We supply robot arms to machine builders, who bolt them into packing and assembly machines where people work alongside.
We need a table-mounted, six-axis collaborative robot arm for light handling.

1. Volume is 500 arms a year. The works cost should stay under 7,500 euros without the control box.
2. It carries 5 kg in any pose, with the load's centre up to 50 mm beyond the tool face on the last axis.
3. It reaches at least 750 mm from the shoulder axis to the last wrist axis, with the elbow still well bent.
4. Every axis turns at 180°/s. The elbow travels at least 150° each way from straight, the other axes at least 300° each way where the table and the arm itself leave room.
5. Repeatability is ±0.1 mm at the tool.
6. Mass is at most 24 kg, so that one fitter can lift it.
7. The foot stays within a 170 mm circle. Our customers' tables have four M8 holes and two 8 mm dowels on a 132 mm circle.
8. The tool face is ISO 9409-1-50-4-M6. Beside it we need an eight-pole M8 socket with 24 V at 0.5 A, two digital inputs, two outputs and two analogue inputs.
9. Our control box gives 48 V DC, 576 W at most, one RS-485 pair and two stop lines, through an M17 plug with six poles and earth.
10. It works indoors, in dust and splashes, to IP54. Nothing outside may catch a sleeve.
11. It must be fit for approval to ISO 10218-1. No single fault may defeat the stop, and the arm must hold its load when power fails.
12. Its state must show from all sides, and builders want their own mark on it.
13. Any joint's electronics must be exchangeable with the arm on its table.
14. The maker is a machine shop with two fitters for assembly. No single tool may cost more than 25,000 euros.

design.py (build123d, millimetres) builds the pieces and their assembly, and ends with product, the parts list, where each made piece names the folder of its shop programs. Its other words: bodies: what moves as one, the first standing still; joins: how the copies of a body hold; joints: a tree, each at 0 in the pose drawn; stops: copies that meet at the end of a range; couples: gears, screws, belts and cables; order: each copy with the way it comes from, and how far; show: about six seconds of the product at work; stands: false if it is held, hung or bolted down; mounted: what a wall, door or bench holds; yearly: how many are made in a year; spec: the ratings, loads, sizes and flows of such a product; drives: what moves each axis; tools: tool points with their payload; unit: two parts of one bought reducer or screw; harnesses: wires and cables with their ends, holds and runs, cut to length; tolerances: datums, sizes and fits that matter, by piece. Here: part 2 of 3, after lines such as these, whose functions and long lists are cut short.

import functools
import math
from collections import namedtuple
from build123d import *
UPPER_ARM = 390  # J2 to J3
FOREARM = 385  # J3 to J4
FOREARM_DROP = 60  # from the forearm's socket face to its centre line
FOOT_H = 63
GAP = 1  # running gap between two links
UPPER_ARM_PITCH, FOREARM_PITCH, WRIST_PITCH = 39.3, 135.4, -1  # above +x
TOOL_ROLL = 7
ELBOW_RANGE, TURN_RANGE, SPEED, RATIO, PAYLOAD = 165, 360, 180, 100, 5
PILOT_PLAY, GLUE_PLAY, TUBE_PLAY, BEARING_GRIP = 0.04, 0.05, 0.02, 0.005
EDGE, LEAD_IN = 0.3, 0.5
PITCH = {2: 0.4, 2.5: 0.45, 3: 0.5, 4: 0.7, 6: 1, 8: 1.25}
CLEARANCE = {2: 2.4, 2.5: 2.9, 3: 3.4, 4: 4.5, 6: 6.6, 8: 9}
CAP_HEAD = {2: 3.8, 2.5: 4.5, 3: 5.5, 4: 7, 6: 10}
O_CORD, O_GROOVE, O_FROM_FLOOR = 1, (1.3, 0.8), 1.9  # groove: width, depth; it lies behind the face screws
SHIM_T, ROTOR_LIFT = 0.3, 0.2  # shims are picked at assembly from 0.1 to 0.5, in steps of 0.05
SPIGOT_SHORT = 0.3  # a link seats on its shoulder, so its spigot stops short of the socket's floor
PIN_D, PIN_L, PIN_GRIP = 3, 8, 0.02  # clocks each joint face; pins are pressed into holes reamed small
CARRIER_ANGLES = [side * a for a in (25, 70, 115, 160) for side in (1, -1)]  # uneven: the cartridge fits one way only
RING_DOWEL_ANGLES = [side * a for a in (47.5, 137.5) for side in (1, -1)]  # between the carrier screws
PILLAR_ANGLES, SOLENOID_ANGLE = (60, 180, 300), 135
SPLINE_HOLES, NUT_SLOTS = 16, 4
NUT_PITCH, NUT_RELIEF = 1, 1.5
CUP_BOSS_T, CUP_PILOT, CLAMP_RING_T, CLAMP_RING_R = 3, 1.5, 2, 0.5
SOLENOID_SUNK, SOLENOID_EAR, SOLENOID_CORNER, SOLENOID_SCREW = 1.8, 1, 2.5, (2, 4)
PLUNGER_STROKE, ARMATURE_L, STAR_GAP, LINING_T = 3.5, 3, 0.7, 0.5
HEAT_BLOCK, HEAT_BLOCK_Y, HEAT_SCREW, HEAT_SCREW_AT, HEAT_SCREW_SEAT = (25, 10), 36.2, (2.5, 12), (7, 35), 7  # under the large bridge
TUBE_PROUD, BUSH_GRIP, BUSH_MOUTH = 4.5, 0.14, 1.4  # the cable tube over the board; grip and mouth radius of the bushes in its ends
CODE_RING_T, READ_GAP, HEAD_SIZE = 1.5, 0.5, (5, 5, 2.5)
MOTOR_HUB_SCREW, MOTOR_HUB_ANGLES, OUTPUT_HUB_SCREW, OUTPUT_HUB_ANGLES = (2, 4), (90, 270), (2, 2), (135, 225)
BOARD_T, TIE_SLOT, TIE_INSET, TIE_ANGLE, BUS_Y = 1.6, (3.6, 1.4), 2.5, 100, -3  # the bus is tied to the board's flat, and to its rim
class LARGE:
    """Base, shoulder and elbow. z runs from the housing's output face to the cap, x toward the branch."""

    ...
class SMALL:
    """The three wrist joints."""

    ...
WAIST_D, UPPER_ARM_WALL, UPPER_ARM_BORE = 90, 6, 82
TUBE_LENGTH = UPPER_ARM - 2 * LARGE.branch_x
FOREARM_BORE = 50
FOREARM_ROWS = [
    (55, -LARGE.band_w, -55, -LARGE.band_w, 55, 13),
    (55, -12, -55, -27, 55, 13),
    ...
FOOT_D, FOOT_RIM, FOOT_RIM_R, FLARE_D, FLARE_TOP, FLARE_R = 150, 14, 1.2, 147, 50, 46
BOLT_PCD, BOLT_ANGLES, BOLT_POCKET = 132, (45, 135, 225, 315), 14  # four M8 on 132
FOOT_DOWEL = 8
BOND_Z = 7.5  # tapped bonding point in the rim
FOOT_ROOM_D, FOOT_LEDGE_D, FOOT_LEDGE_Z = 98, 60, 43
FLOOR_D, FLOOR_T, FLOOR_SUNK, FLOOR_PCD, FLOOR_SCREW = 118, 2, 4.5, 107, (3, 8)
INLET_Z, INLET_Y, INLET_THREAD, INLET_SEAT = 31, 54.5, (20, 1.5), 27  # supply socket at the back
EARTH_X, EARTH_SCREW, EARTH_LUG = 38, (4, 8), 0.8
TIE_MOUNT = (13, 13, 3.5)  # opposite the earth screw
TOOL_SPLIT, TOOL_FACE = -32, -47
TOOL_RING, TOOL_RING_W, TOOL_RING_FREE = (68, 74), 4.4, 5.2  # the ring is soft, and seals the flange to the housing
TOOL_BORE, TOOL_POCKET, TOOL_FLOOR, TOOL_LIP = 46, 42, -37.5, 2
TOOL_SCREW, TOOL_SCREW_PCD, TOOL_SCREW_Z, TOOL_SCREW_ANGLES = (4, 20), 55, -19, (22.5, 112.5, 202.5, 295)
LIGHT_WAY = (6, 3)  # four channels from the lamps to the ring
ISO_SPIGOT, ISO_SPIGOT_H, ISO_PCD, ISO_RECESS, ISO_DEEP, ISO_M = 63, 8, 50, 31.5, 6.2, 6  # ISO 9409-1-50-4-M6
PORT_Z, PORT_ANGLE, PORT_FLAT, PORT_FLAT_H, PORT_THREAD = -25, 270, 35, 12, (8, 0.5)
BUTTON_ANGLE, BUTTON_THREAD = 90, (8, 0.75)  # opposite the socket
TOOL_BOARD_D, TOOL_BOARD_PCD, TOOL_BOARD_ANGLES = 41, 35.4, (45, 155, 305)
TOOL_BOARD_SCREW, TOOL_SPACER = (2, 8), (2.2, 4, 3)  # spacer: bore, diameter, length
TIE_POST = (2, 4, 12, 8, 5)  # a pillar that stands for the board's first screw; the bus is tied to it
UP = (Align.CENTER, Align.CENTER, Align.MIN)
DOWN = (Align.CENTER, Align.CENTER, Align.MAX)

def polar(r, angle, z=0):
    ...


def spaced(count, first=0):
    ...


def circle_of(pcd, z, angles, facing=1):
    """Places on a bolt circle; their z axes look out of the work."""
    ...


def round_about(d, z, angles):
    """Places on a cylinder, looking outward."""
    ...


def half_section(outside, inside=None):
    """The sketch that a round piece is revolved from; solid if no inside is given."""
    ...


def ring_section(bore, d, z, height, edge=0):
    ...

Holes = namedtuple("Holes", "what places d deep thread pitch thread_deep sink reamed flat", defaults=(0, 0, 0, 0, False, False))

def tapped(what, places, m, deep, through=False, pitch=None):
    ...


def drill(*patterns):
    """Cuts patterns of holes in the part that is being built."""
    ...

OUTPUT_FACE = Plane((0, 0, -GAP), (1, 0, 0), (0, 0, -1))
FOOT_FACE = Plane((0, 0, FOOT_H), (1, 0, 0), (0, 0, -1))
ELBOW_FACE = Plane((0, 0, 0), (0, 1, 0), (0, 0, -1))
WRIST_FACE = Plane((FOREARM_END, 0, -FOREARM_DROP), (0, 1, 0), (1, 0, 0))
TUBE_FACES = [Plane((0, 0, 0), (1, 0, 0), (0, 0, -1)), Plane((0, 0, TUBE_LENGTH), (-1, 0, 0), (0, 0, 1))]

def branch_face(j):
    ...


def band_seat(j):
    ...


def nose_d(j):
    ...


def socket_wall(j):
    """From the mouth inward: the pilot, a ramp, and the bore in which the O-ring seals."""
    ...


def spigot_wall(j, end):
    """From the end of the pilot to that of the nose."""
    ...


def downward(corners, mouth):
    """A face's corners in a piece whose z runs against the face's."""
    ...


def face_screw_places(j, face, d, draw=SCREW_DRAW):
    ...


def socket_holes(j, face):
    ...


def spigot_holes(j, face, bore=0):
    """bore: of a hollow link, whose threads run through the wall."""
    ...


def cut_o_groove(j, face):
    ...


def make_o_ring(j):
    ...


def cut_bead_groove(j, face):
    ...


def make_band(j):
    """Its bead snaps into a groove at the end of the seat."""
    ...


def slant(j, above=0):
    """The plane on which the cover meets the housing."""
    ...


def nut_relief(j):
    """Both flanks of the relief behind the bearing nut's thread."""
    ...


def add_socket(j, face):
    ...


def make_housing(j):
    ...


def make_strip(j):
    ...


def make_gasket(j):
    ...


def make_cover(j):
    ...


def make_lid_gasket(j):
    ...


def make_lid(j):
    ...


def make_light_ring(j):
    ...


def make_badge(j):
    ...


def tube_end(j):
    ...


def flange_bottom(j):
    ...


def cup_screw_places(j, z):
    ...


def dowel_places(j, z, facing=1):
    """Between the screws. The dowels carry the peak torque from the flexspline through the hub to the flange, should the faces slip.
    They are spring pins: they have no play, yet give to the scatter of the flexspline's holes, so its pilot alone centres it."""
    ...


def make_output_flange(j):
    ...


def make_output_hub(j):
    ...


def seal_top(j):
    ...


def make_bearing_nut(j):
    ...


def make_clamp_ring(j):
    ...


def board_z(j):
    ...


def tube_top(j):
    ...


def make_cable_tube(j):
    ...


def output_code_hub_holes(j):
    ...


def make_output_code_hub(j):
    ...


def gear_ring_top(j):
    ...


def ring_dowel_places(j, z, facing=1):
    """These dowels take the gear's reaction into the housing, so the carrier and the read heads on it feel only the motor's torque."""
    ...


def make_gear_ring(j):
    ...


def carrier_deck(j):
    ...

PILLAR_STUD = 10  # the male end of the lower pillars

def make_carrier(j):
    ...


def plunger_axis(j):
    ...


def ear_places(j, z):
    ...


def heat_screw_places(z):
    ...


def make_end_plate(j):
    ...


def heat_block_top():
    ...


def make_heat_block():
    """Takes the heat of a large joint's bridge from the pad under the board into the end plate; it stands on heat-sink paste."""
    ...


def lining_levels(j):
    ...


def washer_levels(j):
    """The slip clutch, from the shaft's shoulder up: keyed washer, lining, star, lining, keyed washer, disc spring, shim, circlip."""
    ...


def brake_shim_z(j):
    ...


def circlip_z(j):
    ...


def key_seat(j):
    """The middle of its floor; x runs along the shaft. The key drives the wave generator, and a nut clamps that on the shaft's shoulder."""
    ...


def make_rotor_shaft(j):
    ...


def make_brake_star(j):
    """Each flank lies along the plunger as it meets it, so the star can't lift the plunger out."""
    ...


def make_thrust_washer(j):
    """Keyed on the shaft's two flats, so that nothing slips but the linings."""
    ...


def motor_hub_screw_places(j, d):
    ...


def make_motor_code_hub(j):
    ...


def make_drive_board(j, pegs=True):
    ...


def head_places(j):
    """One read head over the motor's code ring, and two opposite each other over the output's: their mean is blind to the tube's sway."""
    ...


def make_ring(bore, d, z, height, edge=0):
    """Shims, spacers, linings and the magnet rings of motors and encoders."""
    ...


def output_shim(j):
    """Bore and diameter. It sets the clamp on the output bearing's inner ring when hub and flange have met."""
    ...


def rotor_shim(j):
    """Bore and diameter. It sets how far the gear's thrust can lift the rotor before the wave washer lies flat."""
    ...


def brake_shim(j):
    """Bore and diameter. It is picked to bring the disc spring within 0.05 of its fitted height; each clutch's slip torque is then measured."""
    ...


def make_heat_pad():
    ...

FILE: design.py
def make_wave_washer(j):
    """Three waves, drawn into both faces that they press on."""
    bore, d, z, room = j.ball[1] - 4.5, j.ball[1] - 1, j.rear_z + j.ball[2] + SHIM_T, j.spring_t - SHIM_T
    thick, into, turns = room - ROTOR_LIFT, 0.15, spaced(36)
    wave = room / 2 + into - thick / 2
    rims = [Edge.make_spline([polar(size / 2, a, z + (room - thick) / 2 + polar(wave, 3 * a).X) for a in turns], periodic=True, parameters=[*turns, 360]) for size in (bore, d)]
    with BuildPart() as washer:
        extrude(Face.make_surface_from_curves(*rims), thick, dir=(0, 0, 1))
    return washer.part


def make_clutch_spring(j):
    """Squeezes the brake star between its linings, so that it slips only above the holding torque. Drawn into the washer."""
    (d, bore, thick, _), top = j.disc_spring, brake_shim_z(j)
    cone = j.disc_fitted + 0.2 - thick
    with BuildPart() as spring:
        revolve(half_section([(d, top - thick - cone), (d, top - cone)], [(bore, top - thick), (bore, top)]))
    return spring.part


def raceway(land, wide):
    return [(land, 0.3 * wide), (land - 0.15 * wide, 0.4 * wide), (land - 0.15 * wide, 0.6 * wide), (land, 0.7 * wide)]


def make_inner_ring(size, land):
    bore, _, wide = size
    with BuildPart() as ring:
        revolve(half_section([(land, 0), *raceway(land, wide), (land, wide)], [(bore, 0, EDGE), (bore, wide, EDGE)]))
    return ring.part


def make_outer_ring(size, inner_land, land):
    # Balls or rollers are drawn as a rib on the outer ring, which runs in the inner ring's raceway
    _, d, wide = size
    with BuildPart() as ring:
        revolve(half_section([(d, 0, EDGE), (d, wide, EDGE)], [(land, 0), (land, 0.15 * wide), *raceway(inner_land + 0.06, wide), (land, 0.85 * wide), (land, wide)]))
    return ring.part


def make_lip_seal(j):
    (bore, d, wide), top = j.seal, seal_top(j)
    with BuildPart() as seal:
        revolve(half_section([(d, top - wide), (d, top, LEAD_IN)], [(bore + 2, top - wide), (bore, top - 1.5), (bore, top - 0.5), (bore + 1, top)]))
    return seal.part


def make_v_ring(j):
    """Keeps the gear's grease out of the hollow rotor shaft; its lip runs on the shaft nut. Drawn as fitted, stretched on the cable tube."""
    (high, wide), bore = j.v_ring, j.tube_d - 0.4
    d, low = j.tube_d + 2 * high, j.cam_z - wide
    outside = [(d, low), (d, low + wide / 2), (bore + high, low + 0.55 * wide), (d + 2, j.cam_z - 0.4), (d + 2, j.cam_z)]
    with BuildPart() as ring:
        revolve(half_section(outside, [(bore, low), (bore, low + 0.7 * wide), (d + 1, j.cam_z)]))
    return ring.part


def make_circular_spline(j):
    d, pilot = j.spline_d - 0.02, j.spline_pilot - 0.02
    with BuildPart() as spline:
        revolve(half_section([(d, j.spline_z, EDGE), (d, j.gear_top, EDGE), (pilot, j.gear_top), (pilot, j.gear_top + 1.2, EDGE)], [(j.cup_d + 1.6, j.spline_z), (j.cup_d + 1.6, j.gear_top + 1.2)]))
        with PolarLocations(j.spline_pcd / 2, SPLINE_HOLES):
            Hole(CLEARANCE[j.spline_screw[0]] / 2)
    return spline.part


def make_flexspline(j):
    # The cup is drawn round and without its teeth
    boss, pilot, teeth = j.cup_z + CUP_BOSS_T, j.cup_boss - 0.01, j.cup_d + 1.5
    outside = [(pilot, j.cup_z), (pilot, boss - 0.6), (j.cup_d, boss - 0.6), (j.cup_d, j.spline_z), (teeth, j.spline_z), (teeth, j.gear_top)]
    with BuildPart() as cup:
        revolve(half_section(outside, [(j.tube_d + 1, j.cup_z), (j.tube_d + 1, boss), (j.cup_d - 1, boss), (j.cup_d - 1, j.gear_top)]))
        with PolarLocations(j.cup_pcd / 2, j.cup_screws):
            Hole(CLEARANCE[j.cup_screw[0]] / 2)
        drill(Holes("dowels", dowel_places(j, boss), j.dowel[0], CUP_BOSS_T))  # H12, as ISO 8752 asks; the gear's maker drills them
    return cup.part


def make_wave_generator(j):
    d, low, nut, side = j.cup_d - 1.1, j.spline_z + 0.5, j.cam_z + j.cam_nut[2], j.cam_key[0]
    with BuildPart() as cam:
        revolve(half_section([(j.cam_hub, nut), (j.cam_hub, low), (d, low, LEAD_IN), (d, j.gear_top, LEAD_IN)], [(j.cam_bore, nut), (j.cam_bore, j.gear_top, EDGE)]))
        with Locations(key_seat(j)):
            Box(j.gear_top, side, side + 0.2, align=UP, mode=Mode.SUBTRACT)
    return cam.part


def make_key(j):
    side, long, _ = j.cam_key
    with BuildPart() as key:
        with BuildSketch():
            SlotOverall(long, side)
        extrude(amount=side)
    return key.part


def make_shaft_nut(j):
    _, d, high = j.cam_nut
    with BuildPart() as nut:
        revolve(half_section([(d, 0, LEAD_IN), (d, high, LEAD_IN)], [(j.cam_bore, 0), (j.cam_bore, high)]))
        with PolarLocations(d / 2, NUT_SLOTS):
            Box(4, high - 1, high, align=UP, mode=Mode.SUBTRACT)
    return nut.part


def make_stator(j):
    (coil, head), low, high, d = j.winding, j.stack_z, j.stack_z + j.stack, j.stator_d - GLUE_PLAY
    outside = [(coil, low - head, 1), (coil, low), (d, low, LEAD_IN), (d, high), (coil, high), (coil, high + head, LEAD_IN)]
    inside = [(j.rotor_d + 3, low - head, 1), (j.rotor_d + 3, low), (j.rotor_d + 1, low), (j.rotor_d + 1, high), (j.rotor_d + 3, high), (j.rotor_d + 3, high + head, 1)]
    with BuildPart() as stator:
        revolve(half_section(outside, inside))
    return stator.part


def make_circlip(j):
    with BuildPart() as clip:
        revolve(ring_section(j.circlip[0], j.star_bore + 5, circlip_z(j), j.circlip[1]))
        with Locations((j.star_bore / 2, 0, circlip_z(j))):
            Box(8, 2, 4, mode=Mode.SUBTRACT)
    return clip.part


def make_solenoid(j):
    long, wide, high = j.solenoid
    ear = polar(j.pillar_pcd / 2, j.ear_angle)
    with BuildPart() as solenoid:
        with BuildSketch(Plane.XY.offset(j.plate_top - SOLENOID_SUNK)), PolarLocations(j.solenoid_x + long / 2, 1, SOLENOID_ANGLE):
            RectangleRounded(long, wide, SOLENOID_CORNER)
        extrude(amount=high)
        with BuildSketch(Plane.XY.offset(j.plate_top)), PolarLocations(ear.X, 1, SOLENOID_ANGLE):
            SlotCenterToCenter(2 * ear.Y, 4.4, rotation=90)
        extrude(amount=SOLENOID_EAR)
        drill(Holes("ears", ear_places(j, j.plate_top + SOLENOID_EAR), CLEARANCE[SOLENOID_SCREW[0]], SOLENOID_EAR))
        with Locations(plunger_axis(j).offset(j.solenoid_x)):
            Cylinder(j.plunger_d / 2 + 0.03, long - 2, align=UP, mode=Mode.SUBTRACT)
            with Locations((0, 0, long - 2)):
                Cylinder(j.plunger_d / 2 + 1.05, ARMATURE_L + PLUNGER_STROKE, align=DOWN, mode=Mode.SUBTRACT)
    return solenoid.part


def make_plunger(j):
    """Drawn pulled back, as it is while the arm has power; its spring lies in the solenoid."""
    tip = j.star_d / 2 + STAR_GAP
    long = j.solenoid_x + j.solenoid[0] - 2 - tip
    with BuildPart() as plunger:
        with Locations(plunger_axis(j).offset(tip)):
            Cylinder((j.plunger_d - PILOT_PLAY) / 2, long, align=UP)
            with Locations((0, 0, long)):
                Cylinder(j.plunger_d / 2 + 1, ARMATURE_L, align=DOWN)
    return plunger.part


def make_read_head():
    with BuildPart() as head:
        Box(*HEAD_SIZE, align=DOWN)
    return head.part


def make_grommet(j):
    """Of hard, slippery plastic, with a rounded mouth for the sleeved bus."""
    low, grip, bore = flange_bottom(j), tube_end(j) + BUSH_GRIP, j.tube_bore - 0.4
    with BuildPart() as grommet:
        revolve(half_section([(j.tube_d + 2, low - 1, EDGE), (j.tube_d + 2, low), (grip, low), (grip, low + 2.8, EDGE)], [(bore, low - 1, BUSH_MOUTH, -BUSH_MOUTH), (bore, low + 2.8)]))
    return grommet.part


def make_tube_bush(j):
    """The bus's sleeve slides on its rounded mouth as the cable tube turns under it."""
    top, grip, bore = tube_top(j), tube_end(j) - BUSH_GRIP, j.tube_bore - 0.2
    with BuildPart() as bush:
        revolve(half_section([(j.tube_d + 1.5, top - 2), (j.tube_d + 1.5, top + 1.5, LEAD_IN)], [(grip, top - 2), (grip, top), (bore, top), (bore, top + 1.5, BUSH_MOUTH, -BUSH_MOUTH)]))
    return bush.part


def make_pillar(m, across_flats, length, stud, deep):
    with BuildPart() as pillar:
        with BuildSketch():
            RegularPolygon(across_flats / 2, 6, major_radius=False, rotation=30)
        extrude(amount=length)
        Cylinder(m / 2, stud, align=DOWN)
        drill(Holes("thread", [Pos(0, 0, length)], m, deep))
    return pillar.part


def lower_pillar(j):
    return j.pillar_m, j.pillar_af, board_z(j) - j.plate_top, PILLAR_STUD, 7


def upper_pillar(j):
    return j.pillar_m, j.pillar_af, j.seam_z - j.wall - board_z(j) - BOARD_T, 6, 8


def key_socket(across_flats, top, deep):
    with BuildPart() as socket:
        with BuildSketch(Plane.XY.offset(top)):
            RegularPolygon(across_flats / 2, 6, major_radius=False)
        extrude(amount=-deep)
    return socket.part


def make_screw(kind, m, length):
    """cap: ISO 4762, sunk: ISO 10642, button: ISO 7380, set: ISO 4026."""
    head, key = {
        "cap": ([(m, 0), (CAP_HEAD[m], 0), (CAP_HEAD[m], m, 0.1 * m)], 0.8 * m),
        "sunk": ([(m, -0.62 * m), (2.24 * m, 0)], 0.64 * m),
        "button": ([(m, 0), (1.9 * m, 0), (1.9 * m, 0.08 * m), (0.8 * m, 0.55 * m, 0, -1.2 * m)], 0.62 * m),
        "set": ([(m, 0)], 0.5 * m),
    }[kind]
    with BuildPart() as screw:
        revolve(half_section([(m, -length, 0.12 * m), *head]))
        add(key_socket(key, head[-1][1], 0.44 * m), mode=Mode.SUBTRACT)
    return screw.part


def make_pin(d, length):
    with BuildPart() as pin:
        revolve(half_section([(d, 0, d / 10), (d, length, d / 10)]))
    return pin.part


def make_spring_pin(d, length):
    """ISO 8752, as fitted; free, it is 0.3 to 0.6 larger. Its slot looks along the bolt circle, and the clamp ring shuts its bore against the grease."""
    wall, slot = d / 5, d / 10
    with BuildPart() as pin:
        revolve(half_section([(d, 0, wall / 2), (d, length, wall / 2)], [(d - 2 * wall, 0), (d - 2 * wall, length)]))
        Box(slot, d, length, align=(Align.CENTER, Align.MIN, Align.MIN), mode=Mode.SUBTRACT)
    return pin.part


# ================================================================ upper arm and forearm
def link_spigot(j):
    return [(j.spigot_d - PILOT_PLAY, 0), *spigot_wall(j, j.socket_deep - SPIGOT_SHORT)]


def waist_radius():
    sag = (LARGE.branch_d - WAIST_D) / 2
    return (TUBE_LENGTH**2 / 4 + sag**2) / (2 * sag)


def upper_arm_skin():
    return [(LARGE.branch_d, 0), (LARGE.branch_d, TUBE_LENGTH, 0, waist_radius())]


def upper_arm_room(past):
    """The cored inside, running past both shoulders."""
    taper = 30
    d = WAIST_D - 2 * UPPER_ARM_WALL + (TUBE_LENGTH / 2 - taper) ** 2 / waist_radius()
    return [(UPPER_ARM_BORE, -past), (UPPER_ARM_BORE, 0), (d, taper), (d, TUBE_LENGTH - taper, 0, waist_radius()), (UPPER_ARM_BORE, TUBE_LENGTH), (UPPER_ARM_BORE, TUBE_LENGTH + past)]


def make_upper_arm():
    with BuildPart() as arm:
        revolve(half_section(upper_arm_skin()))
        for face in TUBE_FACES:
            revolve(face * half_section(link_spigot(LARGE)))
        revolve(half_section(upper_arm_room(LARGE.socket_deep)), mode=Mode.SUBTRACT)
        for face in TUBE_FACES:
            cut_o_groove(LARGE, face)
            drill(*spigot_holes(LARGE, face, UPPER_ARM_BORE))
    return arm.part


def halved(rows):
    """The rows with one more between each two, on a smooth curve."""
    ends = [[3 * a - 3 * b + c for a, b, c in zip(*three)] for three in (rows[:3], rows[:-4:-1])]
    padded, out = [ends[0], *rows, ends[1]], [rows[0]]
    for k in range(len(rows) - 1):
        out += [[(9 * (b + c) - a - d) / 16 for a, b, c, d in zip(*padded[k : k + 4])], rows[k + 1]]
    return out


@functools.cache
def forearm_body(hollow=False):
    """The forearm's skin, or the room inside it."""
    sections = []
    for x_in, z_in, x_out, z_out, half, wall in halved(FOREARM_ROWS):
        inner, outer = Vector(x_in, 0, z_in), Vector(x_out, 0, z_out)
        centre = (inner + outer) / 2
        high, wide = inner - centre - (inner - centre).normalized() * (wall * hollow), Vector(0, half - wall * hollow, 0)
        axes = [high, wide, -high, -wide, high]
        sections.append(Wire([Edge.make_bezier(centre + a, centre + a + b, centre + b, weights=[1, math.sqrt(0.5), 1]) for a, b in zip(axes, axes[1:])]))
    return Solid.make_loft(sections)


def make_forearm():
    wrist = Axis(WRIST_FACE.origin, WRIST_FACE.z_dir)
    with BuildPart() as arm:
        add(forearm_body())
        revolve(WRIST_FACE * half_section(link_spigot(SMALL)), wrist)
        add_socket(LARGE, ELBOW_FACE)
        revolve(WRIST_FACE * half_section([(FOREARM_BORE, -1), (FOREARM_BORE, SMALL.socket_deep)]), wrist, mode=Mode.SUBTRACT)
        add(forearm_body(hollow=True), mode=Mode.SUBTRACT)
        cut_o_groove(SMALL, WRIST_FACE)
        drill(*socket_holes(LARGE, ELBOW_FACE), *spigot_holes(SMALL, WRIST_FACE, FOREARM_BORE))
    return arm.part


# ================================================================ foot
def foot_profile():
    j, floor = LARGE, FOOT_H - LARGE.socket_deep
    outside = [
        (FOOT_D, 0, FOOT_RIM_R, -FOOT_RIM_R), (FOOT_D, FOOT_RIM, FOOT_RIM_R, -FOOT_RIM_R), (FLARE_D, FOOT_RIM), (j.branch_d, FLARE_TOP, 0, FLARE_R),
        (j.branch_d, FOOT_H - j.band_w), (band_seat(j), FOOT_H - j.band_w), (band_seat(j), FOOT_H),
    ]
    inside = [
        (FLOOR_D + 1, 0, EDGE), (FLOOR_D + 1, FLOOR_SUNK), (FOOT_ROOM_D, FLOOR_SUNK, LEAD_IN), (FOOT_ROOM_D, FOOT_LEDGE_Z),
        (FOOT_LEDGE_D, FOOT_LEDGE_Z, LEAD_IN), (FOOT_LEDGE_D, floor, LEAD_IN), *downward(socket_wall(j), FOOT_H),
    ]
    return outside, inside


INLET = Plane((0, INLET_Y, INLET_Z), (1, 0, 0), (0, 1, 0))
FLOOR_ANGLES = spaced(4, 22.5)
FOOT_UNDERSIDE = [
    Holes("bolt holes", circle_of(BOLT_PCD, 0, BOLT_ANGLES, -1), CLEARANCE[8], FOOT_RIM + 1),
    Holes("dowel holes", circle_of(BOLT_PCD, 0, (0, 180), -1), FOOT_DOWEL, 8, reamed=True),
    tapped("floor screws", circle_of(FLOOR_PCD, FLOOR_SUNK, FLOOR_ANGLES, -1), FLOOR_SCREW[0], 7),
]
FOOT_EARTH = [
    tapped("earth screw", circle_of(2 * EARTH_X, FOOT_LEDGE_Z, [0], -1), EARTH_SCREW[0], FOOT_H - LARGE.socket_deep - FOOT_LEDGE_Z, through=True),
    tapped("bonding point", round_about(FOOT_D, BOND_Z, [270]), 8, 8),
]
FOOT_INLET = tapped("supply socket", [INLET.location], INLET_THREAD[0], 8, through=True, pitch=INLET_THREAD[1])


def make_foot():
    with BuildPart() as foot:
        revolve(half_section(*foot_profile()))
        cut_bead_groove(LARGE, FOOT_FACE)
        with Locations(*circle_of(BOLT_PCD, FOOT_RIM, BOLT_ANGLES)):
            Cylinder(BOLT_POCKET / 2, FLARE_TOP, align=UP, mode=Mode.SUBTRACT)
        with Locations(INLET):
            Cylinder(INLET_SEAT / 2, FOOT_D, align=UP, mode=Mode.SUBTRACT)
        flare = foot.faces().filter_by(GeomType.TORUS).sort_by(SortBy.AREA)[-1]
        chamfer(flare.edges().filter_by(GeomType.CIRCLE, reverse=True), EDGE)  # the mouths of the bolt pockets and of the socket's seat
        drill(*FOOT_UNDERSIDE, *FOOT_EARTH, FOOT_INLET, *socket_holes(LARGE, FOOT_FACE))
    return foot.part


def make_floor_plate():
    with BuildPart() as plate:
        with BuildSketch():
            Circle(FLOOR_D / 2)
            with Locations(*circle_of(FLOOR_PCD, 0, FLOOR_ANGLES)):
                Circle(CLEARANCE[FLOOR_SCREW[0]] / 2, mode=Mode.SUBTRACT)
        extrude(amount=FLOOR_T)
    return plate.part


def make_tie_mount():
    with BuildPart() as mount:
        Box(*TIE_MOUNT[:2], 1, align=DOWN)
        Box(4, 7, TIE_MOUNT[2], align=DOWN)
        with Locations((0, 0, -1)):
            Box(4, 4, 1.5, align=DOWN, mode=Mode.SUBTRACT)
    return mount.part


def make_socket(thread, behind, collar, barrel, bore, contacts, contact_pcd):
    """A round panel socket that screws into the wall; collar and barrel: diameter and height above the wall."""
    with BuildPart() as socket:
        revolve(half_section([(thread, -behind), (thread, 0), (collar[0], 0), (*collar, EDGE), (barrel[0], collar[1]), (*barrel, EDGE)]))
        drill(Holes("mouth", [Pos(0, 0, barrel[1])], bore, 6))
        with Locations(*circle_of(contact_pcd, barrel[1] - 6, spaced(contacts))):
            Cylinder(contact_pcd / 14, 4.5, align=UP)
    return socket.part


INLET_BEHIND, PORT_BEHIND = 12, 12


# ================================================================ tool end
PORT, BUTTON = round_about(2 * PORT_FLAT, PORT_Z, (PORT_ANGLE, BUTTON_ANGLE))


def tool_housing_profile():
    j, floor = SMALL, flange_bottom(SMALL)
    outside = [(j.branch_d, TOOL_SPLIT, EDGE), (j.branch_d, -GAP - j.band_w), (band_seat(j), -GAP - j.band_w), (band_seat(j), -GAP)]
    return outside, [(TOOL_BORE, TOOL_SPLIT, LEAD_IN), (TOOL_BORE, floor), *downward(socket_wall(j), -GAP)]


def tool_housing_holes():
    floor = flange_bottom(SMALL)
    screws = circle_of(TOOL_SCREW_PCD, floor, TOOL_SCREW_ANGLES)
    return [
        Holes("flange screws", screws, CLEARANCE[TOOL_SCREW[0]], floor - TOOL_SPLIT + 1),
        Holes("counterbores", screws, 7.4, floor - TOOL_SCREW_Z, flat=True),
        tapped("tool socket", [PORT], PORT_THREAD[0], PORT_BEHIND + 1, through=True, pitch=PORT_THREAD[1]),
        tapped("teach button", [BUTTON], BUTTON_THREAD[0], PORT_BEHIND + 1, through=True, pitch=BUTTON_THREAD[1]),
        *socket_holes(SMALL, OUTPUT_FACE),
    ]


def make_tool_housing():
    with BuildPart() as housing:
        revolve(half_section(*tool_housing_profile()))
        cut_bead_groove(SMALL, OUTPUT_FACE)
        with Locations(PORT, BUTTON):
            Box(PORT_FLAT_H, 30, 5, align=UP, mode=Mode.SUBTRACT)
        drill(*tool_housing_holes())
    return housing.part


def tool_flange_profile():
    """The outside, the tool's recess and the board's pocket."""
    d, lip, neck = SMALL.branch_d, TOOL_BORE - PILOT_PLAY, TOOL_RING[0] - 0.2
    step, ring = TOOL_FACE + ISO_SPIGOT_H, TOOL_SPLIT - TOOL_RING_W
    outside = [
        (ISO_SPIGOT, TOOL_FACE, 1), (ISO_SPIGOT, step), (d, step, EDGE), (d, ring), (neck, ring), (neck, TOOL_SPLIT, EDGE),
        (lip, TOOL_SPLIT), (lip, TOOL_SPLIT + TOOL_LIP, LEAD_IN),
    ]
    inside = [
        (ISO_RECESS, TOOL_FACE, LEAD_IN), (ISO_RECESS, TOOL_FACE + ISO_DEEP), (0, TOOL_FACE + ISO_DEEP),
        (0, TOOL_FLOOR), (TOOL_POCKET, TOOL_FLOOR), (TOOL_POCKET, TOOL_SPLIT + TOOL_LIP, EDGE),
    ]
    return outside, inside


TOOL_FACE_HOLES = [
    tapped("tool screws", circle_of(ISO_PCD, TOOL_FACE, spaced(4, 45), -1), ISO_M, 8),
    Holes("tool pin", circle_of(ISO_PCD, TOOL_FACE, [90], -1), ISO_M, ISO_DEEP, reamed=True),
]
TOOL_BACK_HOLES = [
    tapped("flange screws", circle_of(TOOL_SCREW_PCD, TOOL_SPLIT, TOOL_SCREW_ANGLES), TOOL_SCREW[0], 8.2),
    tapped("board screws", circle_of(TOOL_BOARD_PCD, TOOL_FLOOR, TOOL_BOARD_ANGLES), TOOL_BOARD_SCREW[0], 4.1),
]


def make_tool_flange():
    with BuildPart() as flange:
        revolve(half_section(*tool_flange_profile()))
        with Locations(*circle_of(ISO_PCD + 5, TOOL_SPLIT - LIGHT_WAY[1], spaced(4))):
            Box(20, LIGHT_WAY[0], 10, align=UP, mode=Mode.SUBTRACT)
        drill(*TOOL_FACE_HOLES, *TOOL_BACK_HOLES)
    return flange.part


def tool_ring_profile():
    (bore, d), top = TOOL_RING, TOOL_RING_FREE
    return [(d, 0), (d - 0.3, top)], [(bore, 0), (bore + 0.3, top)]


def make_tool_ring():
    with BuildPart() as ring:
        revolve(half_section(*tool_ring_profile()))
    return ring.part


def make_tool_board():
    with BuildPart() as board:
        with BuildSketch():
            Circle(TOOL_BOARD_D / 2)
            with Locations(*circle_of(TOOL_BOARD_PCD, 0, TOOL_BOARD_ANGLES)):
                Circle(TOOL_BOARD_SCREW[0] / 2 + 0.1, mode=Mode.SUBTRACT)
        extrude(amount=BOARD_T)
    return board.part


def make_button():
    with BuildPart() as button:
        revolve(half_section([(BUTTON_THREAD[0], -PORT_BEHIND), (BUTTON_THREAD[0], 0), (10, 0), (10, 1, EDGE), (6, 1), (6, 2.5, LEAD_IN)]))
    return button.part


# ================================================================ where everything stands
def along(pitch):
    return Vector(1, 0, 0).rotate(Axis.Y, -pitch)


def placed(frame, plane):
    return Plane(frame.location * plane.location)


Y = Vector(0, 1, 0)
J1 = Plane((0, 0, FOOT_H + GAP), Y, (0, 0, 1))
J2 = Plane(J1.from_local_coords((LARGE.branch_x + GAP, 0, LARGE.branch_z)), along(UPPER_ARM_PITCH), Y)
J3 = Plane(J2.origin + J2.x_dir * UPPER_ARM, -J2.x_dir, Y)
UPPER = Plane(placed(J2, branch_face(LARGE)).origin, J2.y_dir, J2.x_dir)
FORE = Plane(J3.origin - Y * GAP, along(FOREARM_PITCH), Y)
J4 = Plane(FORE.from_local_coords((FOREARM, 0, SMALL.branch_z - FOREARM_DROP)), -FORE.x_dir, -Y)
J5 = Plane(J4.origin + Y * (GAP + SMALL.branch_x) - along(WRIST_PITCH) * SMALL.branch_z, -Y, along(WRIST_PITCH))
J6 = Plane(J5.origin - J5.z_dir * (GAP + SMALL.branch_x) - along(WRIST_PITCH + 90) * SMALL.branch_z, J5.z_dir, along(WRIST_PITCH + 90))
TOOL = Plane(J6.location * Rot(0, 0, TOOL_ROLL))

# size, number within the size, housing's frame, the face that its output sits in, and the bodies of housing and output
Joint = namedtuple("Joint", "name size n frame face housing_on output_on")
JOINTS = [
    Joint("base", LARGE, 1, J1, FOOT_FACE, "shoulder link", "foot"),
    Joint("shoulder", LARGE, 2, J2, placed(J1, branch_face(LARGE)), "upper arm", "shoulder link"),
    Joint("elbow", LARGE, 3, J3, placed(FORE, ELBOW_FACE), "upper arm", "forearm"),
    Joint("wrist 1", SMALL, 1, J4, placed(J5, branch_face(SMALL)), "forearm", "wrist link 1"),
    Joint("wrist 2", SMALL, 2, J5, placed(J6, branch_face(SMALL)), "wrist link 1", "wrist link 2"),
    Joint("wrist 3", SMALL, 3, J6, placed(TOOL, OUTPUT_FACE), "wrist link 2", "tool end"),
]
LINK_FACES = {LARGE: [placed(UPPER, f) for f in TUBE_FACES], SMALL: [placed(FORE, WRIST_FACE)]}


def faces_of(j):
    return [joint.face for joint in JOINTS if joint.size is j] + LINK_FACES[j]


def in_housings(j, piece, places=(Location(),)):
    return [joint.frame.location * p * piece for joint in JOINTS if joint.size is j for p in places]


def on_outputs(j, piece, places=(Location(),)):
    return [Plane(joint.frame.origin, joint.face.x_dir, joint.frame.z_dir).location * p * piece for joint in JOINTS if joint.size is j for p in places]


def at(places, piece, frame=Plane.XY):
    return [frame.location * p * piece for p in places]


def face_screws(j):
    return at([p for face in faces_of(j) for p in face_screw_places(j, face, band_seat(j))], make_screw("sunk", *j.face_screw))


def face_pins(j):
    return at([face.location * Pos(j.pin_pcd / 2, 0, j.socket_deep - PIN_L / 2 - SPIGOT_SHORT * (k > 2)) for k, face in enumerate(faces_of(j))], make_pin(PIN_D, PIN_L))


TOOL_BOARD_Z = TOOL_FLOOR + TOOL_SPACER[2]


def tool_board_places():
    return circle_of(TOOL_BOARD_PCD, TOOL_BOARD_Z + BOARD_T, TOOL_BOARD_ANGLES)


if __name__ == "__main__":
    L, S = LARGE, SMALL
    assembly = Compound(children=[
        Location() * make_foot(),  # Foot-1
        Pos(0, 0, FLOOR_SUNK - FLOOR_T) * make_floor_plate(),  # Floor plate-1
        *at(circle_of(FLOOR_PCD, FLOOR_SUNK - FLOOR_T, FLOOR_ANGLES, -1), make_screw("button", *FLOOR_SCREW)),  # Floor screw
        INLET.location * make_socket(INLET_THREAD[0], INLET_BEHIND, (24, 4), (17, 17), 14, 7, 8),  # Supply socket-1
        *at(circle_of(2 * EARTH_X, FOOT_LEDGE_Z - EARTH_LUG, [0], -1), make_screw("cap", *EARTH_SCREW)),  # Earth screw
        Pos(-EARTH_X, 0, FOOT_LEDGE_Z) * make_tie_mount(),  # Tie mount-1
        UPPER.location * make_upper_arm(),  # Upper arm-1
        FORE.location * make_forearm(),  # Forearm-1
        *in_housings(L, make_housing(L)),  # Large housing
        *in_housings(L, make_strip(L)),  # Large side strip
        *in_housings(L, make_gasket(L), [slant(L).location]),  # Large cover gasket
        *in_housings(L, make_cover(L)),  # Large cover
        *in_housings(L, make_screw("button", L.pillar_m, 8), circle_of(L.pillar_pcd, L.seam_z, PILLAR_ANGLES)),  # Large cover screw
        *in_housings(L, make_lid_gasket(L), [Pos(0, 0, L.seam_z)]),  # Large lid gasket
        *in_housings(L, make_lid(L)),  # Large lid
        *in_housings(L, make_light_ring(L)),  # Large light ring
        *in_housings(L, make_badge(L)),  # Large badge
        *in_housings(L, make_outer_ring(L.roller, *L.roller_land), [Pos(0, 0, L.roller_z)]),  # Large output bearing outer
        *on_outputs(L, make_inner_ring(L.roller, L.roller_land[0]), [Pos(0, 0, L.roller_z)]),  # Large output bearing inner
        *in_housings(L, make_bearing_nut(L)),  # Large bearing nut
        *in_housings(L, make_lip_seal(L)),  # Large lip seal
        *on_outputs(L, make_output_flange(L)),  # Large output flange
        *on_outputs(L, make_output_hub(L)),  # Large output hub
        *on_outputs(L, make_ring(*output_shim(L), L.roller_z - SHIM_T, SHIM_T)),  # Large output shim
        *on_outputs(L, make_flexspline(L)),  # Large flexspline
        *on_outputs(L, make_spring_pin(*L.dowel), dowel_places(L, L.cup_z + CUP_BOSS_T - 0.2 - L.dowel[1])),  # Large flexspline dowel

        *on_outputs(L, make_clamp_ring(L), [Pos(0, 0, L.cup_z + CUP_BOSS_T)]),  # Large clamp ring
        *on_outputs(L, make_screw("cap", *L.cup_screw), cup_screw_places(L, L.cup_z + CUP_BOSS_T + CLAMP_RING_T)),  # Large flexspline screw
        *on_outputs(L, make_cable_tube(L)),  # Large cable tube
        *on_outputs(L, make_grommet(L)),  # Large grommet
        *on_outputs(L, make_tube_bush(L)),  # Large tube bush
        *on_outputs(L, make_v_ring(L)),  # Large V-ring
        *in_housings(L, make_output_code_hub(L)),  # Large output encoder hub
        *in_housings(L, make_screw("set", *OUTPUT_HUB_SCREW), output_code_hub_holes(L).places),  # Large output encoder screw
        *on_outputs(L, make_ring(*L.output_code, L.code_z, CODE_RING_T, EDGE)),  # Large output encoder ring
        *in_housings(L, make_gear_ring(L)),  # Large gear ring
        *in_housings(L, make_pin(*L.ring_dowel), ring_dowel_places(L, gear_ring_top(L) - 0.2, -1)),  # Large gear ring dowel
        *in_housings(L, make_circular_spline(L)),  # Large circular spline
        *in_housings(L, make_screw("cap", *L.spline_screw), circle_of(L.spline_pcd, L.spline_z, spaced(L.spline_screws), -1)),  # Large spline screw
        *in_housings(L, make_wave_generator(L)),  # Large wave generator
        *in_housings(L, make_key(L), [key_seat(L).location]),  # Large shaft key
        *in_housings(L, make_shaft_nut(L), [Pos(0, 0, L.cam_z)]),  # Large shaft nut
        *in_housings(L, make_carrier(L)),  # Large motor carrier
        *in_housings(L, make_screw("cap", *L.carrier_screw), circle_of(L.carrier_pcd, carrier_deck(L), CARRIER_ANGLES)),  # Large carrier screw
        *in_housings(L, make_stator(L)),  # Large stator
        *in_housings(L, make_ring(L.rotor_bore, L.rotor_d, L.stack_z - 0.5, L.stack + 1, LEAD_IN)),  # Large rotor
        *in_housings(L, make_rotor_shaft(L)),  # Large rotor shaft
        *in_housings(L, make_inner_ring(L.ball, L.ball_land), [Pos(0, 0, L.front_z), Pos(0, 0, L.rear_z)]),  # Large rotor bearing inner
        *in_housings(L, make_outer_ring(L.ball, L.ball_land, L.ball_land + 0.8), [Pos(0, 0, L.front_z), Pos(0, 0, L.rear_z)]),  # Large rotor bearing outer
        *in_housings(L, make_ring(*rotor_shim(L), L.rear_z + L.ball[2], SHIM_T)),  # Large rotor shim
        *in_housings(L, make_wave_washer(L)),  # Large bearing wave washer
        *in_housings(L, make_end_plate(L)),  # Large end plate
        *in_housings(L, make_brake_star(L), [Pos(0, 0, L.star_z)]),  # Large brake star
        *in_housings(L, make_ring(L.star_bore + 0.2, L.lining_d, 0, LINING_T), [Pos(0, 0, z) for z in lining_levels(L)]),  # Large brake lining
        *in_housings(L, make_thrust_washer(L), [Pos(0, 0, z) for z in washer_levels(L)]),  # Large thrust washer
        *in_housings(L, make_clutch_spring(L)),  # Large brake spring
        *in_housings(L, make_ring(*brake_shim(L), brake_shim_z(L), SHIM_T)),  # Large brake shim
        *in_housings(L, make_circlip(L)),  # Large circlip
        *in_housings(L, make_solenoid(L)),  # Large brake solenoid
        *in_housings(L, make_plunger(L)),  # Large brake plunger
        *in_housings(L, make_screw("cap", *SOLENOID_SCREW), ear_places(L, L.plate_top + SOLENOID_EAR)),  # Large solenoid screw
        *in_housings(L, make_motor_code_hub(L)),  # Large motor encoder hub
        *in_housings(L, make_screw("set", *MOTOR_HUB_SCREW), motor_hub_screw_places(L, L.shaft_flats + 2 * MOTOR_HUB_SCREW[1])),  # Large motor encoder screw
        *in_housings(L, make_ring(*L.motor_code, L.code_z, CODE_RING_T, EDGE)),  # Large motor encoder ring
        *in_housings(L, make_pillar(*lower_pillar(L)), circle_of(L.pillar_pcd, L.plate_top, PILLAR_ANGLES)),  # Large lower pillar
        *in_housings(L, make_heat_block()),  # Large heat block
        *in_housings(L, make_screw("cap", *HEAT_SCREW), heat_screw_places(L.plate_top + HEAT_SCREW_SEAT)),  # Large heat block screw
        *in_housings(L, make_heat_pad(), [Pos(0, HEAT_BLOCK_Y, heat_block_top())]),  # Large thermal pad
        *in_housings(L, make_drive_board(L), [Pos(0, 0, board_z(L))]),  # Large drive board
        *in_housings(L, make_read_head(), head_places(L)),  # Large encoder read head
        *in_housings(L, make_pillar(*upper_pillar(L)), circle_of(L.pillar_pcd, board_z(L) + BOARD_T, PILLAR_ANGLES)),  # Large upper pillar
        *face_screws(L),  # Large face screw
        *face_pins(L),  # Large face pin
        *at([face.offset(L.socket_deep - O_FROM_FLOOR).location for face in faces_of(L)], make_o_ring(L)),  # Large O-ring
        *at([face.location for face in faces_of(L)], make_band(L)),  # Large sealing band
        *in_housings(S, make_housing(S)),  # Small housing
        *in_housings(S, make_strip(S)),  # Small side strip
        *in_housings(S, make_gasket(S), [slant(S).location]),  # Small cover gasket
        *in_housings(S, make_cover(S)),  # Small cover
        *in_housings(S, make_screw("button", S.pillar_m, 8), circle_of(S.pillar_pcd, S.seam_z, PILLAR_ANGLES)),  # Small cover screw
        *in_housings(S, make_lid_gasket(S), [Pos(0, 0, S.seam_z)]),  # Small lid gasket
        *in_housings(S, make_lid(S)),  # Small lid
        *in_housings(S, make_light_ring(S)),  # Small light ring
        *in_housings(S, make_badge(S)),  # Small badge
        *in_housings(S, make_outer_ring(S.roller, *S.roller_land), [Pos(0, 0, S.roller_z)]),  # Small output bearing outer
        *on_outputs(S, make_inner_ring(S.roller, S.roller_land[0]), [Pos(0, 0, S.roller_z)]),  # Small output bearing inner
        *in_housings(S, make_bearing_nut(S)),  # Small bearing nut
        *in_housings(S, make_lip_seal(S)),  # Small lip seal
        *on_outputs(S, make_output_flange(S)),  # Small output flange
        *on_outputs(S, make_output_hub(S)),  # Small output hub
        *on_outputs(S, make_ring(*output_shim(S), S.roller_z - SHIM_T, SHIM_T)),  # Small output shim
        *on_outputs(S, make_flexspline(S)),  # Small flexspline
        *on_outputs(S, make_spring_pin(*S.dowel), dowel_places(S, S.cup_z + CUP_BOSS_T - 0.2 - S.dowel[1])),  # Small flexspline dowel
        *on_outputs(S, make_clamp_ring(S), [Pos(0, 0, S.cup_z + CUP_BOSS_T)]),  # Small clamp ring
        *on_outputs(S, make_screw("cap", *S.cup_screw), cup_screw_places(S, S.cup_z + CUP_BOSS_T + CLAMP_RING_T)),  # Small flexspline screw
        *on_outputs(S, make_cable_tube(S)),  # Small cable tube
        *on_outputs(S, make_grommet(S)),  # Small grommet
        *on_outputs(S, make_tube_bush(S)),  # Small tube bush
        *on_outputs(S, make_v_ring(S)),  # Small V-ring
        *in_housings(S, make_output_code_hub(S)),  # Small output encoder hub
        *in_housings(S, make_screw("set", *OUTPUT_HUB_SCREW), output_code_hub_holes(S).places),  # Small output encoder screw
        *on_outputs(S, make_ring(*S.output_code, S.code_z, CODE_RING_T, EDGE)),  # Small output encoder ring
        *in_housings(S, make_gear_ring(S)),  # Small gear ring
        *in_housings(S, make_pin(*S.ring_dowel), ring_dowel_places(S, gear_ring_top(S) - 0.2, -1)),  # Small gear ring dowel
        *in_housings(S, make_circular_spline(S)),  # Small circular spline
        *in_housings(S, make_screw("cap", *S.spline_screw), circle_of(S.spline_pcd, S.spline_z, spaced(S.spline_screws), -1)),  # Small spline screw
        *in_housings(S, make_wave_generator(S)),  # Small wave generator
        *in_housings(S, make_key(S), [key_seat(S).location]),  # Small shaft key
        *in_housings(S, make_shaft_nut(S), [Pos(0, 0, S.cam_z)]),  # Small shaft nut
        *in_housings(S, make_carrier(S)),  # Small motor carrier
        *in_housings(S, make_screw("cap", *S.carrier_screw), circle_of(S.carrier_pcd, carrier_deck(S), CARRIER_ANGLES)),  # Small carrier screw
        *in_housings(S, make_stator(S)),  # Small stator
        *in_housings(S, make_ring(S.rotor_bore, S.rotor_d, S.stack_z - 0.5, S.stack + 1, LEAD_IN)),  # Small rotor
        *in_housings(S, make_rotor_shaft(S)),  # Small rotor shaft
        *in_housings(S, make_inner_ring(S.ball, S.ball_land), [Pos(0, 0, S.front_z), Pos(0, 0, S.rear_z)]),  # Small rotor bearing inner
        *in_housings(S, make_outer_ring(S.ball, S.ball_land, S.ball_land + 0.8), [Pos(0, 0, S.front_z), Pos(0, 0, S.rear_z)]),  # Small rotor bearing outer
        *in_housings(S, make_ring(*rotor_shim(S), S.rear_z + S.ball[2], SHIM_T)),  # Small rotor shim
        *in_housings(S, make_wave_washer(S)),  # Small bearing wave washer
        *in_housings(S, make_end_plate(S)),  # Small end plate
        *in_housings(S, make_brake_star(S), [Pos(0, 0, S.star_z)]),  # Small brake star
        *in_housings(S, make_ring(S.star_bore + 0.2, S.lining_d, 0, LINING_T), [Pos(0, 0, z) for z in lining_levels(S)]),  # Small brake lining
        *in_housings(S, make_thrust_washer(S), [Pos(0, 0, z) for z in washer_levels(S)]),  # Small thrust washer
        *in_housings(S, make_clutch_spring(S)),  # Small brake spring
        *in_housings(S, make_ring(*brake_shim(S), brake_shim_z(S), SHIM_T)),  # Small brake shim
        *in_housings(S, make_circlip(S)),  # Small circlip
        *in_housings(S, make_solenoid(S)),  # Small brake solenoid
        *in_housings(S, make_plunger(S)),  # Small brake plunger
        *in_housings(S, make_screw("cap", *SOLENOID_SCREW), ear_places(S, S.plate_top + SOLENOID_EAR)),  # Small solenoid screw
        *in_housings(S, make_motor_code_hub(S)),  # Small motor encoder hub
        *in_housings(S, make_screw("set", *MOTOR_HUB_SCREW), motor_hub_screw_places(S, S.shaft_flats + 2 * MOTOR_HUB_SCREW[1])),  # Small motor encoder screw
        *in_housings(S, make_ring(*S.motor_code, S.code_z, CODE_RING_T, EDGE)),  # Small motor encoder ring
        *in_housings(S, make_pillar(*lower_pillar(S)), circle_of(S.pillar_pcd, S.plate_top, PILLAR_ANGLES)),  # Small lower pillar
        *in_housings(S, make_drive_board(S), [Pos(0, 0, board_z(S))]),  # Small drive board
        *in_housings(S, make_read_head(), head_places(S)),  # Small encoder read head
        *in_housings(S, make_pillar(*upper_pillar(S)), circle_of(S.pillar_pcd, board_z(S) + BOARD_T, PILLAR_ANGLES)),  # Small upper pillar
        *face_screws(S),  # Small face screw
        *face_pins(S),  # Small face pin
        *at([face.offset(S.socket_deep - O_FROM_FLOOR).location for face in faces_of(S)], make_o_ring(S)),  # Small O-ring
        *at([face.location for face in faces_of(S)], make_band(S)),  # Small sealing band
        TOOL.location * make_tool_housing(),  # Tool housing-1
        TOOL.location * make_tool_flange(),  # Tool flange-1
        TOOL.location * Pos(0, 0, TOOL_SPLIT - (TOOL_RING_W + TOOL_RING_FREE) / 2) * make_tool_ring(),  # Tool light ring-1
        *at(circle_of(TOOL_SCREW_PCD, TOOL_SCREW_Z, TOOL_SCREW_ANGLES), make_screw("cap", *TOOL_SCREW), TOOL),  # Tool flange screw
        *at(circle_of(TOOL_BOARD_PCD, TOOL_FLOOR, TOOL_BOARD_ANGLES), make_ring(*TOOL_SPACER[:2], 0, TOOL_SPACER[2]), TOOL),  # Tool board spacer
        TOOL.location * Pos(0, 0, TOOL_BOARD_Z) * make_tool_board(),  # Tool board-1
        TOOL.location * tool_board_places()[0] * make_pillar(*TIE_POST),  # Tool tie post-1
        *at(tool_board_places()[1:], make_screw("cap", *TOOL_BOARD_SCREW), TOOL),  # Tool board screw
        TOOL.location * PORT * make_socket(PORT_THREAD[0], PORT_BEHIND, (10, 1), (8.6, 2), 7, 8, 4.2),  # Tool socket-1
        TOOL.location * BUTTON * make_button(),  # Teach button-1
    ])

# ================================================================ product
SILVER, BLACK, BLUE = "#c9cbce paint", "#0c0c0d plastic", "#35a8dc plastic"
CATALOGUE = {
    LARGE: dict(
        gear="strain wave gear set CSG-25-100-2A, size 25, ratio 100, with hollow keyed wave generator and boss drilled to order", gear_grams=(170, 75, 145),
        roller="crossed roller bearing CRBH 7013, 70x100x13", roller_grams=(125, 205),
        ball="ball bearing 6806-2RS C3, 30x42x7", ball_grams=(9, 17),  # C3: the tight seat and the warm stainless shaft widen the inner ring
        motor="frameless brushless motor 76x23, 48 V 500 W, 1.65 N m, 4.8 N m peak, 0.14 N m/A", motor_grams=(555, 150),
        brake="pin brake solenoid 18x12x9 with sprung plunger, 48 V 3 W, holds 2.1 N m at the star", brake_grams=(13, 3.5),
    ),
    SMALL: dict(
        gear="strain wave gear set CSG-17-100-2A, size 17, ratio 100, with hollow keyed wave generator and boss drilled to order", gear_grams=(62, 28, 50),
        roller="crossed roller bearing RA 5008, 50x66x8", roller_grams=(32, 48),
        ball="ball bearing 6803-2RS C3, 17x26x5", ball_grams=(3, 5),
        motor="frameless brushless motor 50x10, 48 V 100 W, 0.3 N m, 0.9 N m peak, 0.11 N m/A", motor_grams=(115, 33),
        brake="pin brake solenoid 12x9x7 with sprung plunger, 48 V 1.5 W, holds 0.4 N m at the star", brake_grams=(5, 1),
    ),
}


# The foundry delivers the A356 castings solution treated and aged to T6; the casting step of each route orders this temper.
def made(name, material, finish, **more):
    return {name: {"folder": name.lower().replace(" ", "_"), "material": material, "finish": finish, **more}}


def bought(name, what, material=None, finish=None, grams=None, **more):
    return {name: {"bought": what, **{k: v for k, v in dict(material=material, finish=finish, grams=grams).items() if v}, **more}}


# Screws, pillars and nuts go in with medium thread lock, which also seals the threads that run through a wall.
# The cover screws bear on plastic and have a nylon patch instead. Flexspline screws, 12.9: M6 at 15 N m, M4 at 4.5 N m.
# Spline screws, 12.9: M4 at 4.5 N m, M3 at 2 N m. Carrier screws, 12.9: M4 at 3.5 N m, M2.5 at 0.9 N m.
# Face screws: M3 at 1.2 N m, M2.5 at 0.7 N m. Shaft nuts: M28 at 15 N m, M15 at 5 N m.
def screw(name, standard, size):
    return bought(name, f"{standard} M{size[0]}x{size[1]}")


def thread(male, d, start, end, pitch=None):
    ends = [p if isinstance(p, Vector) else (0, 0, p) for p in (start, end)]
    return {"male": male, "d": d, "pitch": pitch or PITCH[d], "from": ends[0], "to": ends[1]}


def pillar(name, m, across_flats, length, stud, deep):
    return bought(name, f"hexagon spacer M{m}x{length:g}, male and female, {across_flats} across flats", "brass C360", "brass", threads=[thread(True, m, 0, -stud), thread(False, m, length, length - deep)])


def joint_pieces(j):
    n, c, steel = j.name, CATALOGUE[j], ("bearing steel 100Cr6", "steel")
    (pitch, nut_d, nut_h), (key, key_l, _) = j.cam_nut, j.cam_key
    return {
        **made(f"{n} housing", "aluminium A356", SILVER, threads=[thread(False, j.nut_d, 0, nut_relief(j)[0], NUT_PITCH)]),
        **made(f"{n} side strip", "PC-ABS", "#3a3a3c plastic"),
        **made(f"{n} cover", "PC-ABS", BLACK),
        **made(f"{n} cover gasket", "foam", "black rubber"),  # closed-cell EPDM, self-adhesive
        **made(f"{n} lid gasket", "foam", "black rubber"),  # closed-cell EPDM, self-adhesive
        **made(f"{n} lid", "PC-ABS", BLACK),
        **made(f"{n} light ring", "PC", BLUE),
        **made(f"{n} badge", "PC-ABS", "#58595b plastic"),
        **made(f"{n} sealing band", "silicone", "#b4b6b9 rubber"),
        **made(f"{n} output flange", "aluminium 7075-T6", "aluminium"),  # hard anodised, for the lip seal's track
        **made(f"{n} output hub", "steel C45", "blackened steel"),
        **made(f"{n} bearing nut", "steel C45", "blackened steel", threads=[thread(True, j.nut_d, j.nut_slot[1] + 0.8, j.roller_z - 0.8, NUT_PITCH)]),
        **made(f"{n} clamp ring", "alloy steel 42CrMo4", "blackened steel"),
        **made(f"{n} cable tube", "stainless steel 304", "stainless steel"),
        **made(f"{n} output encoder hub", "aluminium 6061-T6", "aluminium"),
        **made(f"{n} gear ring", "steel C45", "blackened steel"),
        **made(f"{n} motor carrier", "aluminium 6061-T6", "aluminium"),
        **made(f"{n} end plate", "aluminium 6061-T6", "aluminium"),
        **made(f"{n} rotor shaft", "stainless steel 303", "stainless steel", threads=[thread(True, j.cam_bore, j.cam_z, j.cam_z + nut_h + pitch, pitch)]),
        **made(f"{n} thrust washer", "spring steel", "blackened steel"),
        **made(f"{n} brake star", "spring steel", "blackened steel"),
        **made(f"{n} motor encoder hub", "aluminium 6061-T6", "aluminium"),
        **made(f"{n} drive board", "FR4", "green plastic"),
        **bought(f"{n} circular spline", c["gear"], *steel, c["gear_grams"][0]),
        **bought(f"{n} flexspline", c["gear"], *steel, c["gear_grams"][1]),
        **bought(f"{n} wave generator", c["gear"], *steel, c["gear_grams"][2]),
        **bought(f"{n} shaft key", f"parallel key DIN 6885 A {key}x{key}x{key_l}", "steel C45", "steel"),
        **bought(f"{n} shaft nut", f"slotted shaft nut M{j.cam_bore}x{pitch}, {nut_d} across, {nut_h} high", "steel C45", "steel", threads=[thread(False, j.cam_bore, 0, nut_h, pitch)]),
        **bought(f"{n} output bearing inner", c["roller"], *steel, c["roller_grams"][0]),
        **bought(f"{n} output bearing outer", c["roller"], *steel, c["roller_grams"][1]),
        **bought(f"{n} rotor bearing inner", c["ball"], *steel, c["ball_grams"][0]),
        **bought(f"{n} rotor bearing outer", c["ball"], *steel, c["ball_grams"][1]),
        **bought(f"{n} stator", c["motor"], "electrical steel M270-35A", "copper", c["motor_grams"][0]),
        **bought(f"{n} rotor", c["motor"], "steel C45", "steel", c["motor_grams"][1]),
        **bought(f"{n} brake solenoid", c["brake"], "mild steel S235", "zinc steel", c["brake_grams"][0]),
        **bought(f"{n} brake plunger", c["brake"], *steel, c["brake_grams"][1]),
        **bought(f"{n} brake spring", "disc spring {}x{}x{}, free height {}, {} N as fitted".format(*j.disc_spring, j.clutch_newtons), "spring steel", "blackened steel", flexible=True),
        **bought(f"{n} brake lining", f"torque limiter friction lining {j.star_bore + 0.2}x{j.lining_d}x{LINING_T}, free of metal, runs dry, friction 0.33", "phenolic laminate", "#5a4a3a plastic"),
        **bought(f"{n} circlip", f"circlip DIN 471 {j.star_bore}x{j.circlip[1]}", "spring steel", "blackened steel", flexible=True),
        **bought(f"{n} bearing wave washer", f"bearing preload wave washer for bore {j.ball[1]}, free height {j.spring_free}", "spring steel", "blackened steel", flexible=True),
        **bought(f"{n} rotor shim", "shim ring {}x{}x{}".format(*rotor_shim(j), SHIM_T), "spring steel", "steel"),
        **bought(f"{n} brake shim", "shim ring {}x{}x{}".format(*brake_shim(j), SHIM_T), "spring steel", "steel"),
        **bought(f"{n} output shim", "shim ring {}x{}x{}".format(*output_shim(j), SHIM_T), "spring steel", "steel"),
        **bought(f"{n} O-ring", f"ORING {nose_d(j) - 2 * O_CORD:g}x{O_CORD}", "rubber NBR"),
        **bought(f"{n} V-ring", f"V-ring shaft seal V-{j.tube_d}A NBR", "rubber NBR", "black rubber"),
        **bought(f"{n} tube bush", f"push-on end bush with gripping ribs for a {tube_end(j)} mm tube", "PA6", "white plastic"),
        **bought(f"{n} lip seal", "rotary shaft lip seal {}x{}x{} NBR".format(*j.seal), "rubber NBR", "black rubber"),
        **bought(f"{n} grommet", f"push-in nylon grommet with gripping ribs for a {tube_end(j)} mm hole", "PA6", "white plastic"),
        **bought(f"{n} motor encoder ring", "magnetic encoder code ring {}x{}, absolute".format(*j.motor_code), "stainless steel 430", "#3b3129 plastic"),
        **bought(f"{n} output encoder ring", "magnetic encoder code ring {}x{}, absolute".format(*j.output_code), "stainless steel 430", "#3b3129 plastic"),
        **bought(f"{n} encoder read head", "magnetic encoder read head 5x5, 19 bit, SPI, 3.3 V", "PBT-GF30", "black plastic", 0.2),
        **bought(f"{n} face pin", f"ISO2338 {PIN_D}x{PIN_L}"),
        **bought(f"{n} flexspline dowel", "slotted spring pin ISO 8752 {}x{}".format(*j.dowel), "spring steel", "blackened steel"),
        **bought(f"{n} gear ring dowel", "ISO2338 {}x{}".format(*j.ring_dowel)),
        **pillar(f"{n} lower pillar", *lower_pillar(j)),
        **pillar(f"{n} upper pillar", *upper_pillar(j)),
        **screw(f"{n} face screw", "ISO10642", j.face_screw),
        **screw(f"{n} flexspline screw", "ISO4762", j.cup_screw),
        **screw(f"{n} spline screw", "ISO4762", j.spline_screw),
        **screw(f"{n} carrier screw", "ISO4762", j.carrier_screw),
        **screw(f"{n} motor encoder screw", "ISO4026", MOTOR_HUB_SCREW),
        **screw(f"{n} output encoder screw", "ISO4026", OUTPUT_HUB_SCREW),
        **screw(f"{n} solenoid screw", "ISO4762", SOLENOID_SCREW),
        **screw(f"{n} cover screw", "ISO7380", (j.pillar_m, 8)),
    }


def copies(j, n, *kinds):
    """The copies of these kinds in the n-th joint or face of one size."""
    each = {
        "face screw": j.face_screws, "flexspline screw": j.cup_screws, "flexspline dowel": j.dowels, "spline screw": j.spline_screws,
        "carrier screw": len(CARRIER_ANGLES), "gear ring dowel": len(RING_DOWEL_ANGLES), "encoder read head": len(head_places(j)),
        **{kind: count * (j is LARGE) for kind, count in (("heat block", 1), ("heat block screw", 2), ("thermal pad", 1))},
        **dict.fromkeys(("lower pillar", "upper pillar", "cover screw"), len(PILLAR_ANGLES)),
        **dict.fromkeys(("rotor bearing inner", "rotor bearing outer", "solenoid screw", "brake lining", "thrust washer", "motor encoder screw", "output encoder screw"), 2),
    }
    return [f"{j.name} {kind}-{(n - 1) * each.get(kind, 1) + k + 1}" for kind in kinds for k in range(each.get(kind, 1))]


def of(joint, *kinds):
    return copies(joint.size, joint.n, *kinds)


FACE_KINDS = ("face screw", "face pin", "O-ring", "sealing band")
HOUSING_KINDS = (
    "housing", "side strip", "cover", "cover gasket", "cover screw", "lid gasket", "lid", "light ring", "badge", "bearing nut", "lip seal", "output bearing outer",
    "circular spline", "spline screw", "motor carrier", "carrier screw", "stator", "rotor bearing outer", "rotor shim", "bearing wave washer", "end plate",
    "brake solenoid", "solenoid screw", "lower pillar", "upper pillar", "drive board", "encoder read head",
    "gear ring", "gear ring dowel", "heat block", "heat block screw", "thermal pad",
)
OUTPUT_KINDS = (
    "output flange", "output hub", "output shim", "output bearing inner", "flexspline", "clamp ring", "flexspline screw", "flexspline dowel",
    "cable tube", "grommet", "tube bush", "V-ring", "output encoder hub", "output encoder screw", "output encoder ring", *FACE_KINDS,
)
ROTOR_KINDS = (
    "rotor shaft", "rotor", "rotor bearing inner", "wave generator", "shaft key", "shaft nut", "thrust washer", "brake lining", "brake spring", "brake shim", "circlip",
    "motor encoder hub", "motor encoder screw", "motor encoder ring",
)


def numbered(name, count):
    return [f"{name}-{k + 1}" for k in range(count)]


def bodies():
    links = {
        "foot": ["Foot-1"],
        "upper arm": ["Upper arm-1", *copies(LARGE, 4, *FACE_KINDS), *copies(LARGE, 5, *FACE_KINDS)],
        "forearm": ["Forearm-1", *copies(SMALL, 4, *FACE_KINDS)],
        "tool end": ["Tool housing-1", "Tool flange-1", "Tool light ring-1", "Tool board-1", "Tool socket-1", "Teach button-1",
                     *numbered("Tool flange screw", 4), *numbered("Tool board spacer", 3), "Tool tie post-1", *numbered("Tool board screw", 2)],
    }
    for joint in JOINTS:
        links.setdefault(joint.housing_on, []).extend(of(joint, *HOUSING_KINDS))
        links.setdefault(joint.output_on, []).extend(of(joint, *OUTPUT_KINDS))
        links[f"{joint.name} rotor"] = of(joint, *ROTOR_KINDS)
        links |= {f"{joint.name} {kind}": of(joint, kind) for kind in ("brake star", "brake plunger")}
    return links


def rides_on_output(joint):
    """Base and shoulder stand on their own outputs; the others turn theirs."""
    return joint.name in ("base", "shoulder")


def motions(joint):
    links = [joint.housing_on, joint.output_on][:: -1 if rides_on_output(joint) else 1]
    bend = FOREARM_PITCH - UPPER_ARM_PITCH
    travel = [bend - ELBOW_RANGE, bend + ELBOW_RANGE] if joint.name == "elbow" else [-TURN_RANGE, TURN_RANGE]
    j, local, axis = joint.size, joint.frame.from_local_coords, joint.frame.z_dir
    plunger = placed(joint.frame, plunger_axis(j).offset(j.solenoid_x))
    return [
        {"name": joint.name, "type": "hinge", "on": links[0], "moves": links[1], "at": local((0, 0, j.roller_z + j.roller[2] / 2)), "axis": axis, "range": travel},
        {"name": f"{joint.name} rotor", "type": "hinge", "on": joint.housing_on, "moves": f"{joint.name} rotor", "at": local((0, 0, j.stack_z)), "axis": axis},
        # The star turns with the rotor, and slips on it only when the plunger stands between its teeth.
        {"name": f"{joint.name} brake slip", "type": "hinge", "on": f"{joint.name} rotor", "moves": f"{joint.name} brake star", "at": local((0, 0, j.star_z)), "axis": axis,
         "holds_by": of(joint, "brake lining", "brake star")[1:]},
        {"name": f"{joint.name} brake", "type": "slide", "on": joint.housing_on, "moves": f"{joint.name} brake plunger", "at": plunger.origin, "axis": -plunger.z_dir,
         "range": [0, PLUNGER_STROKE], "holds_by": of(joint, "brake solenoid", "brake plunger")},
    ]
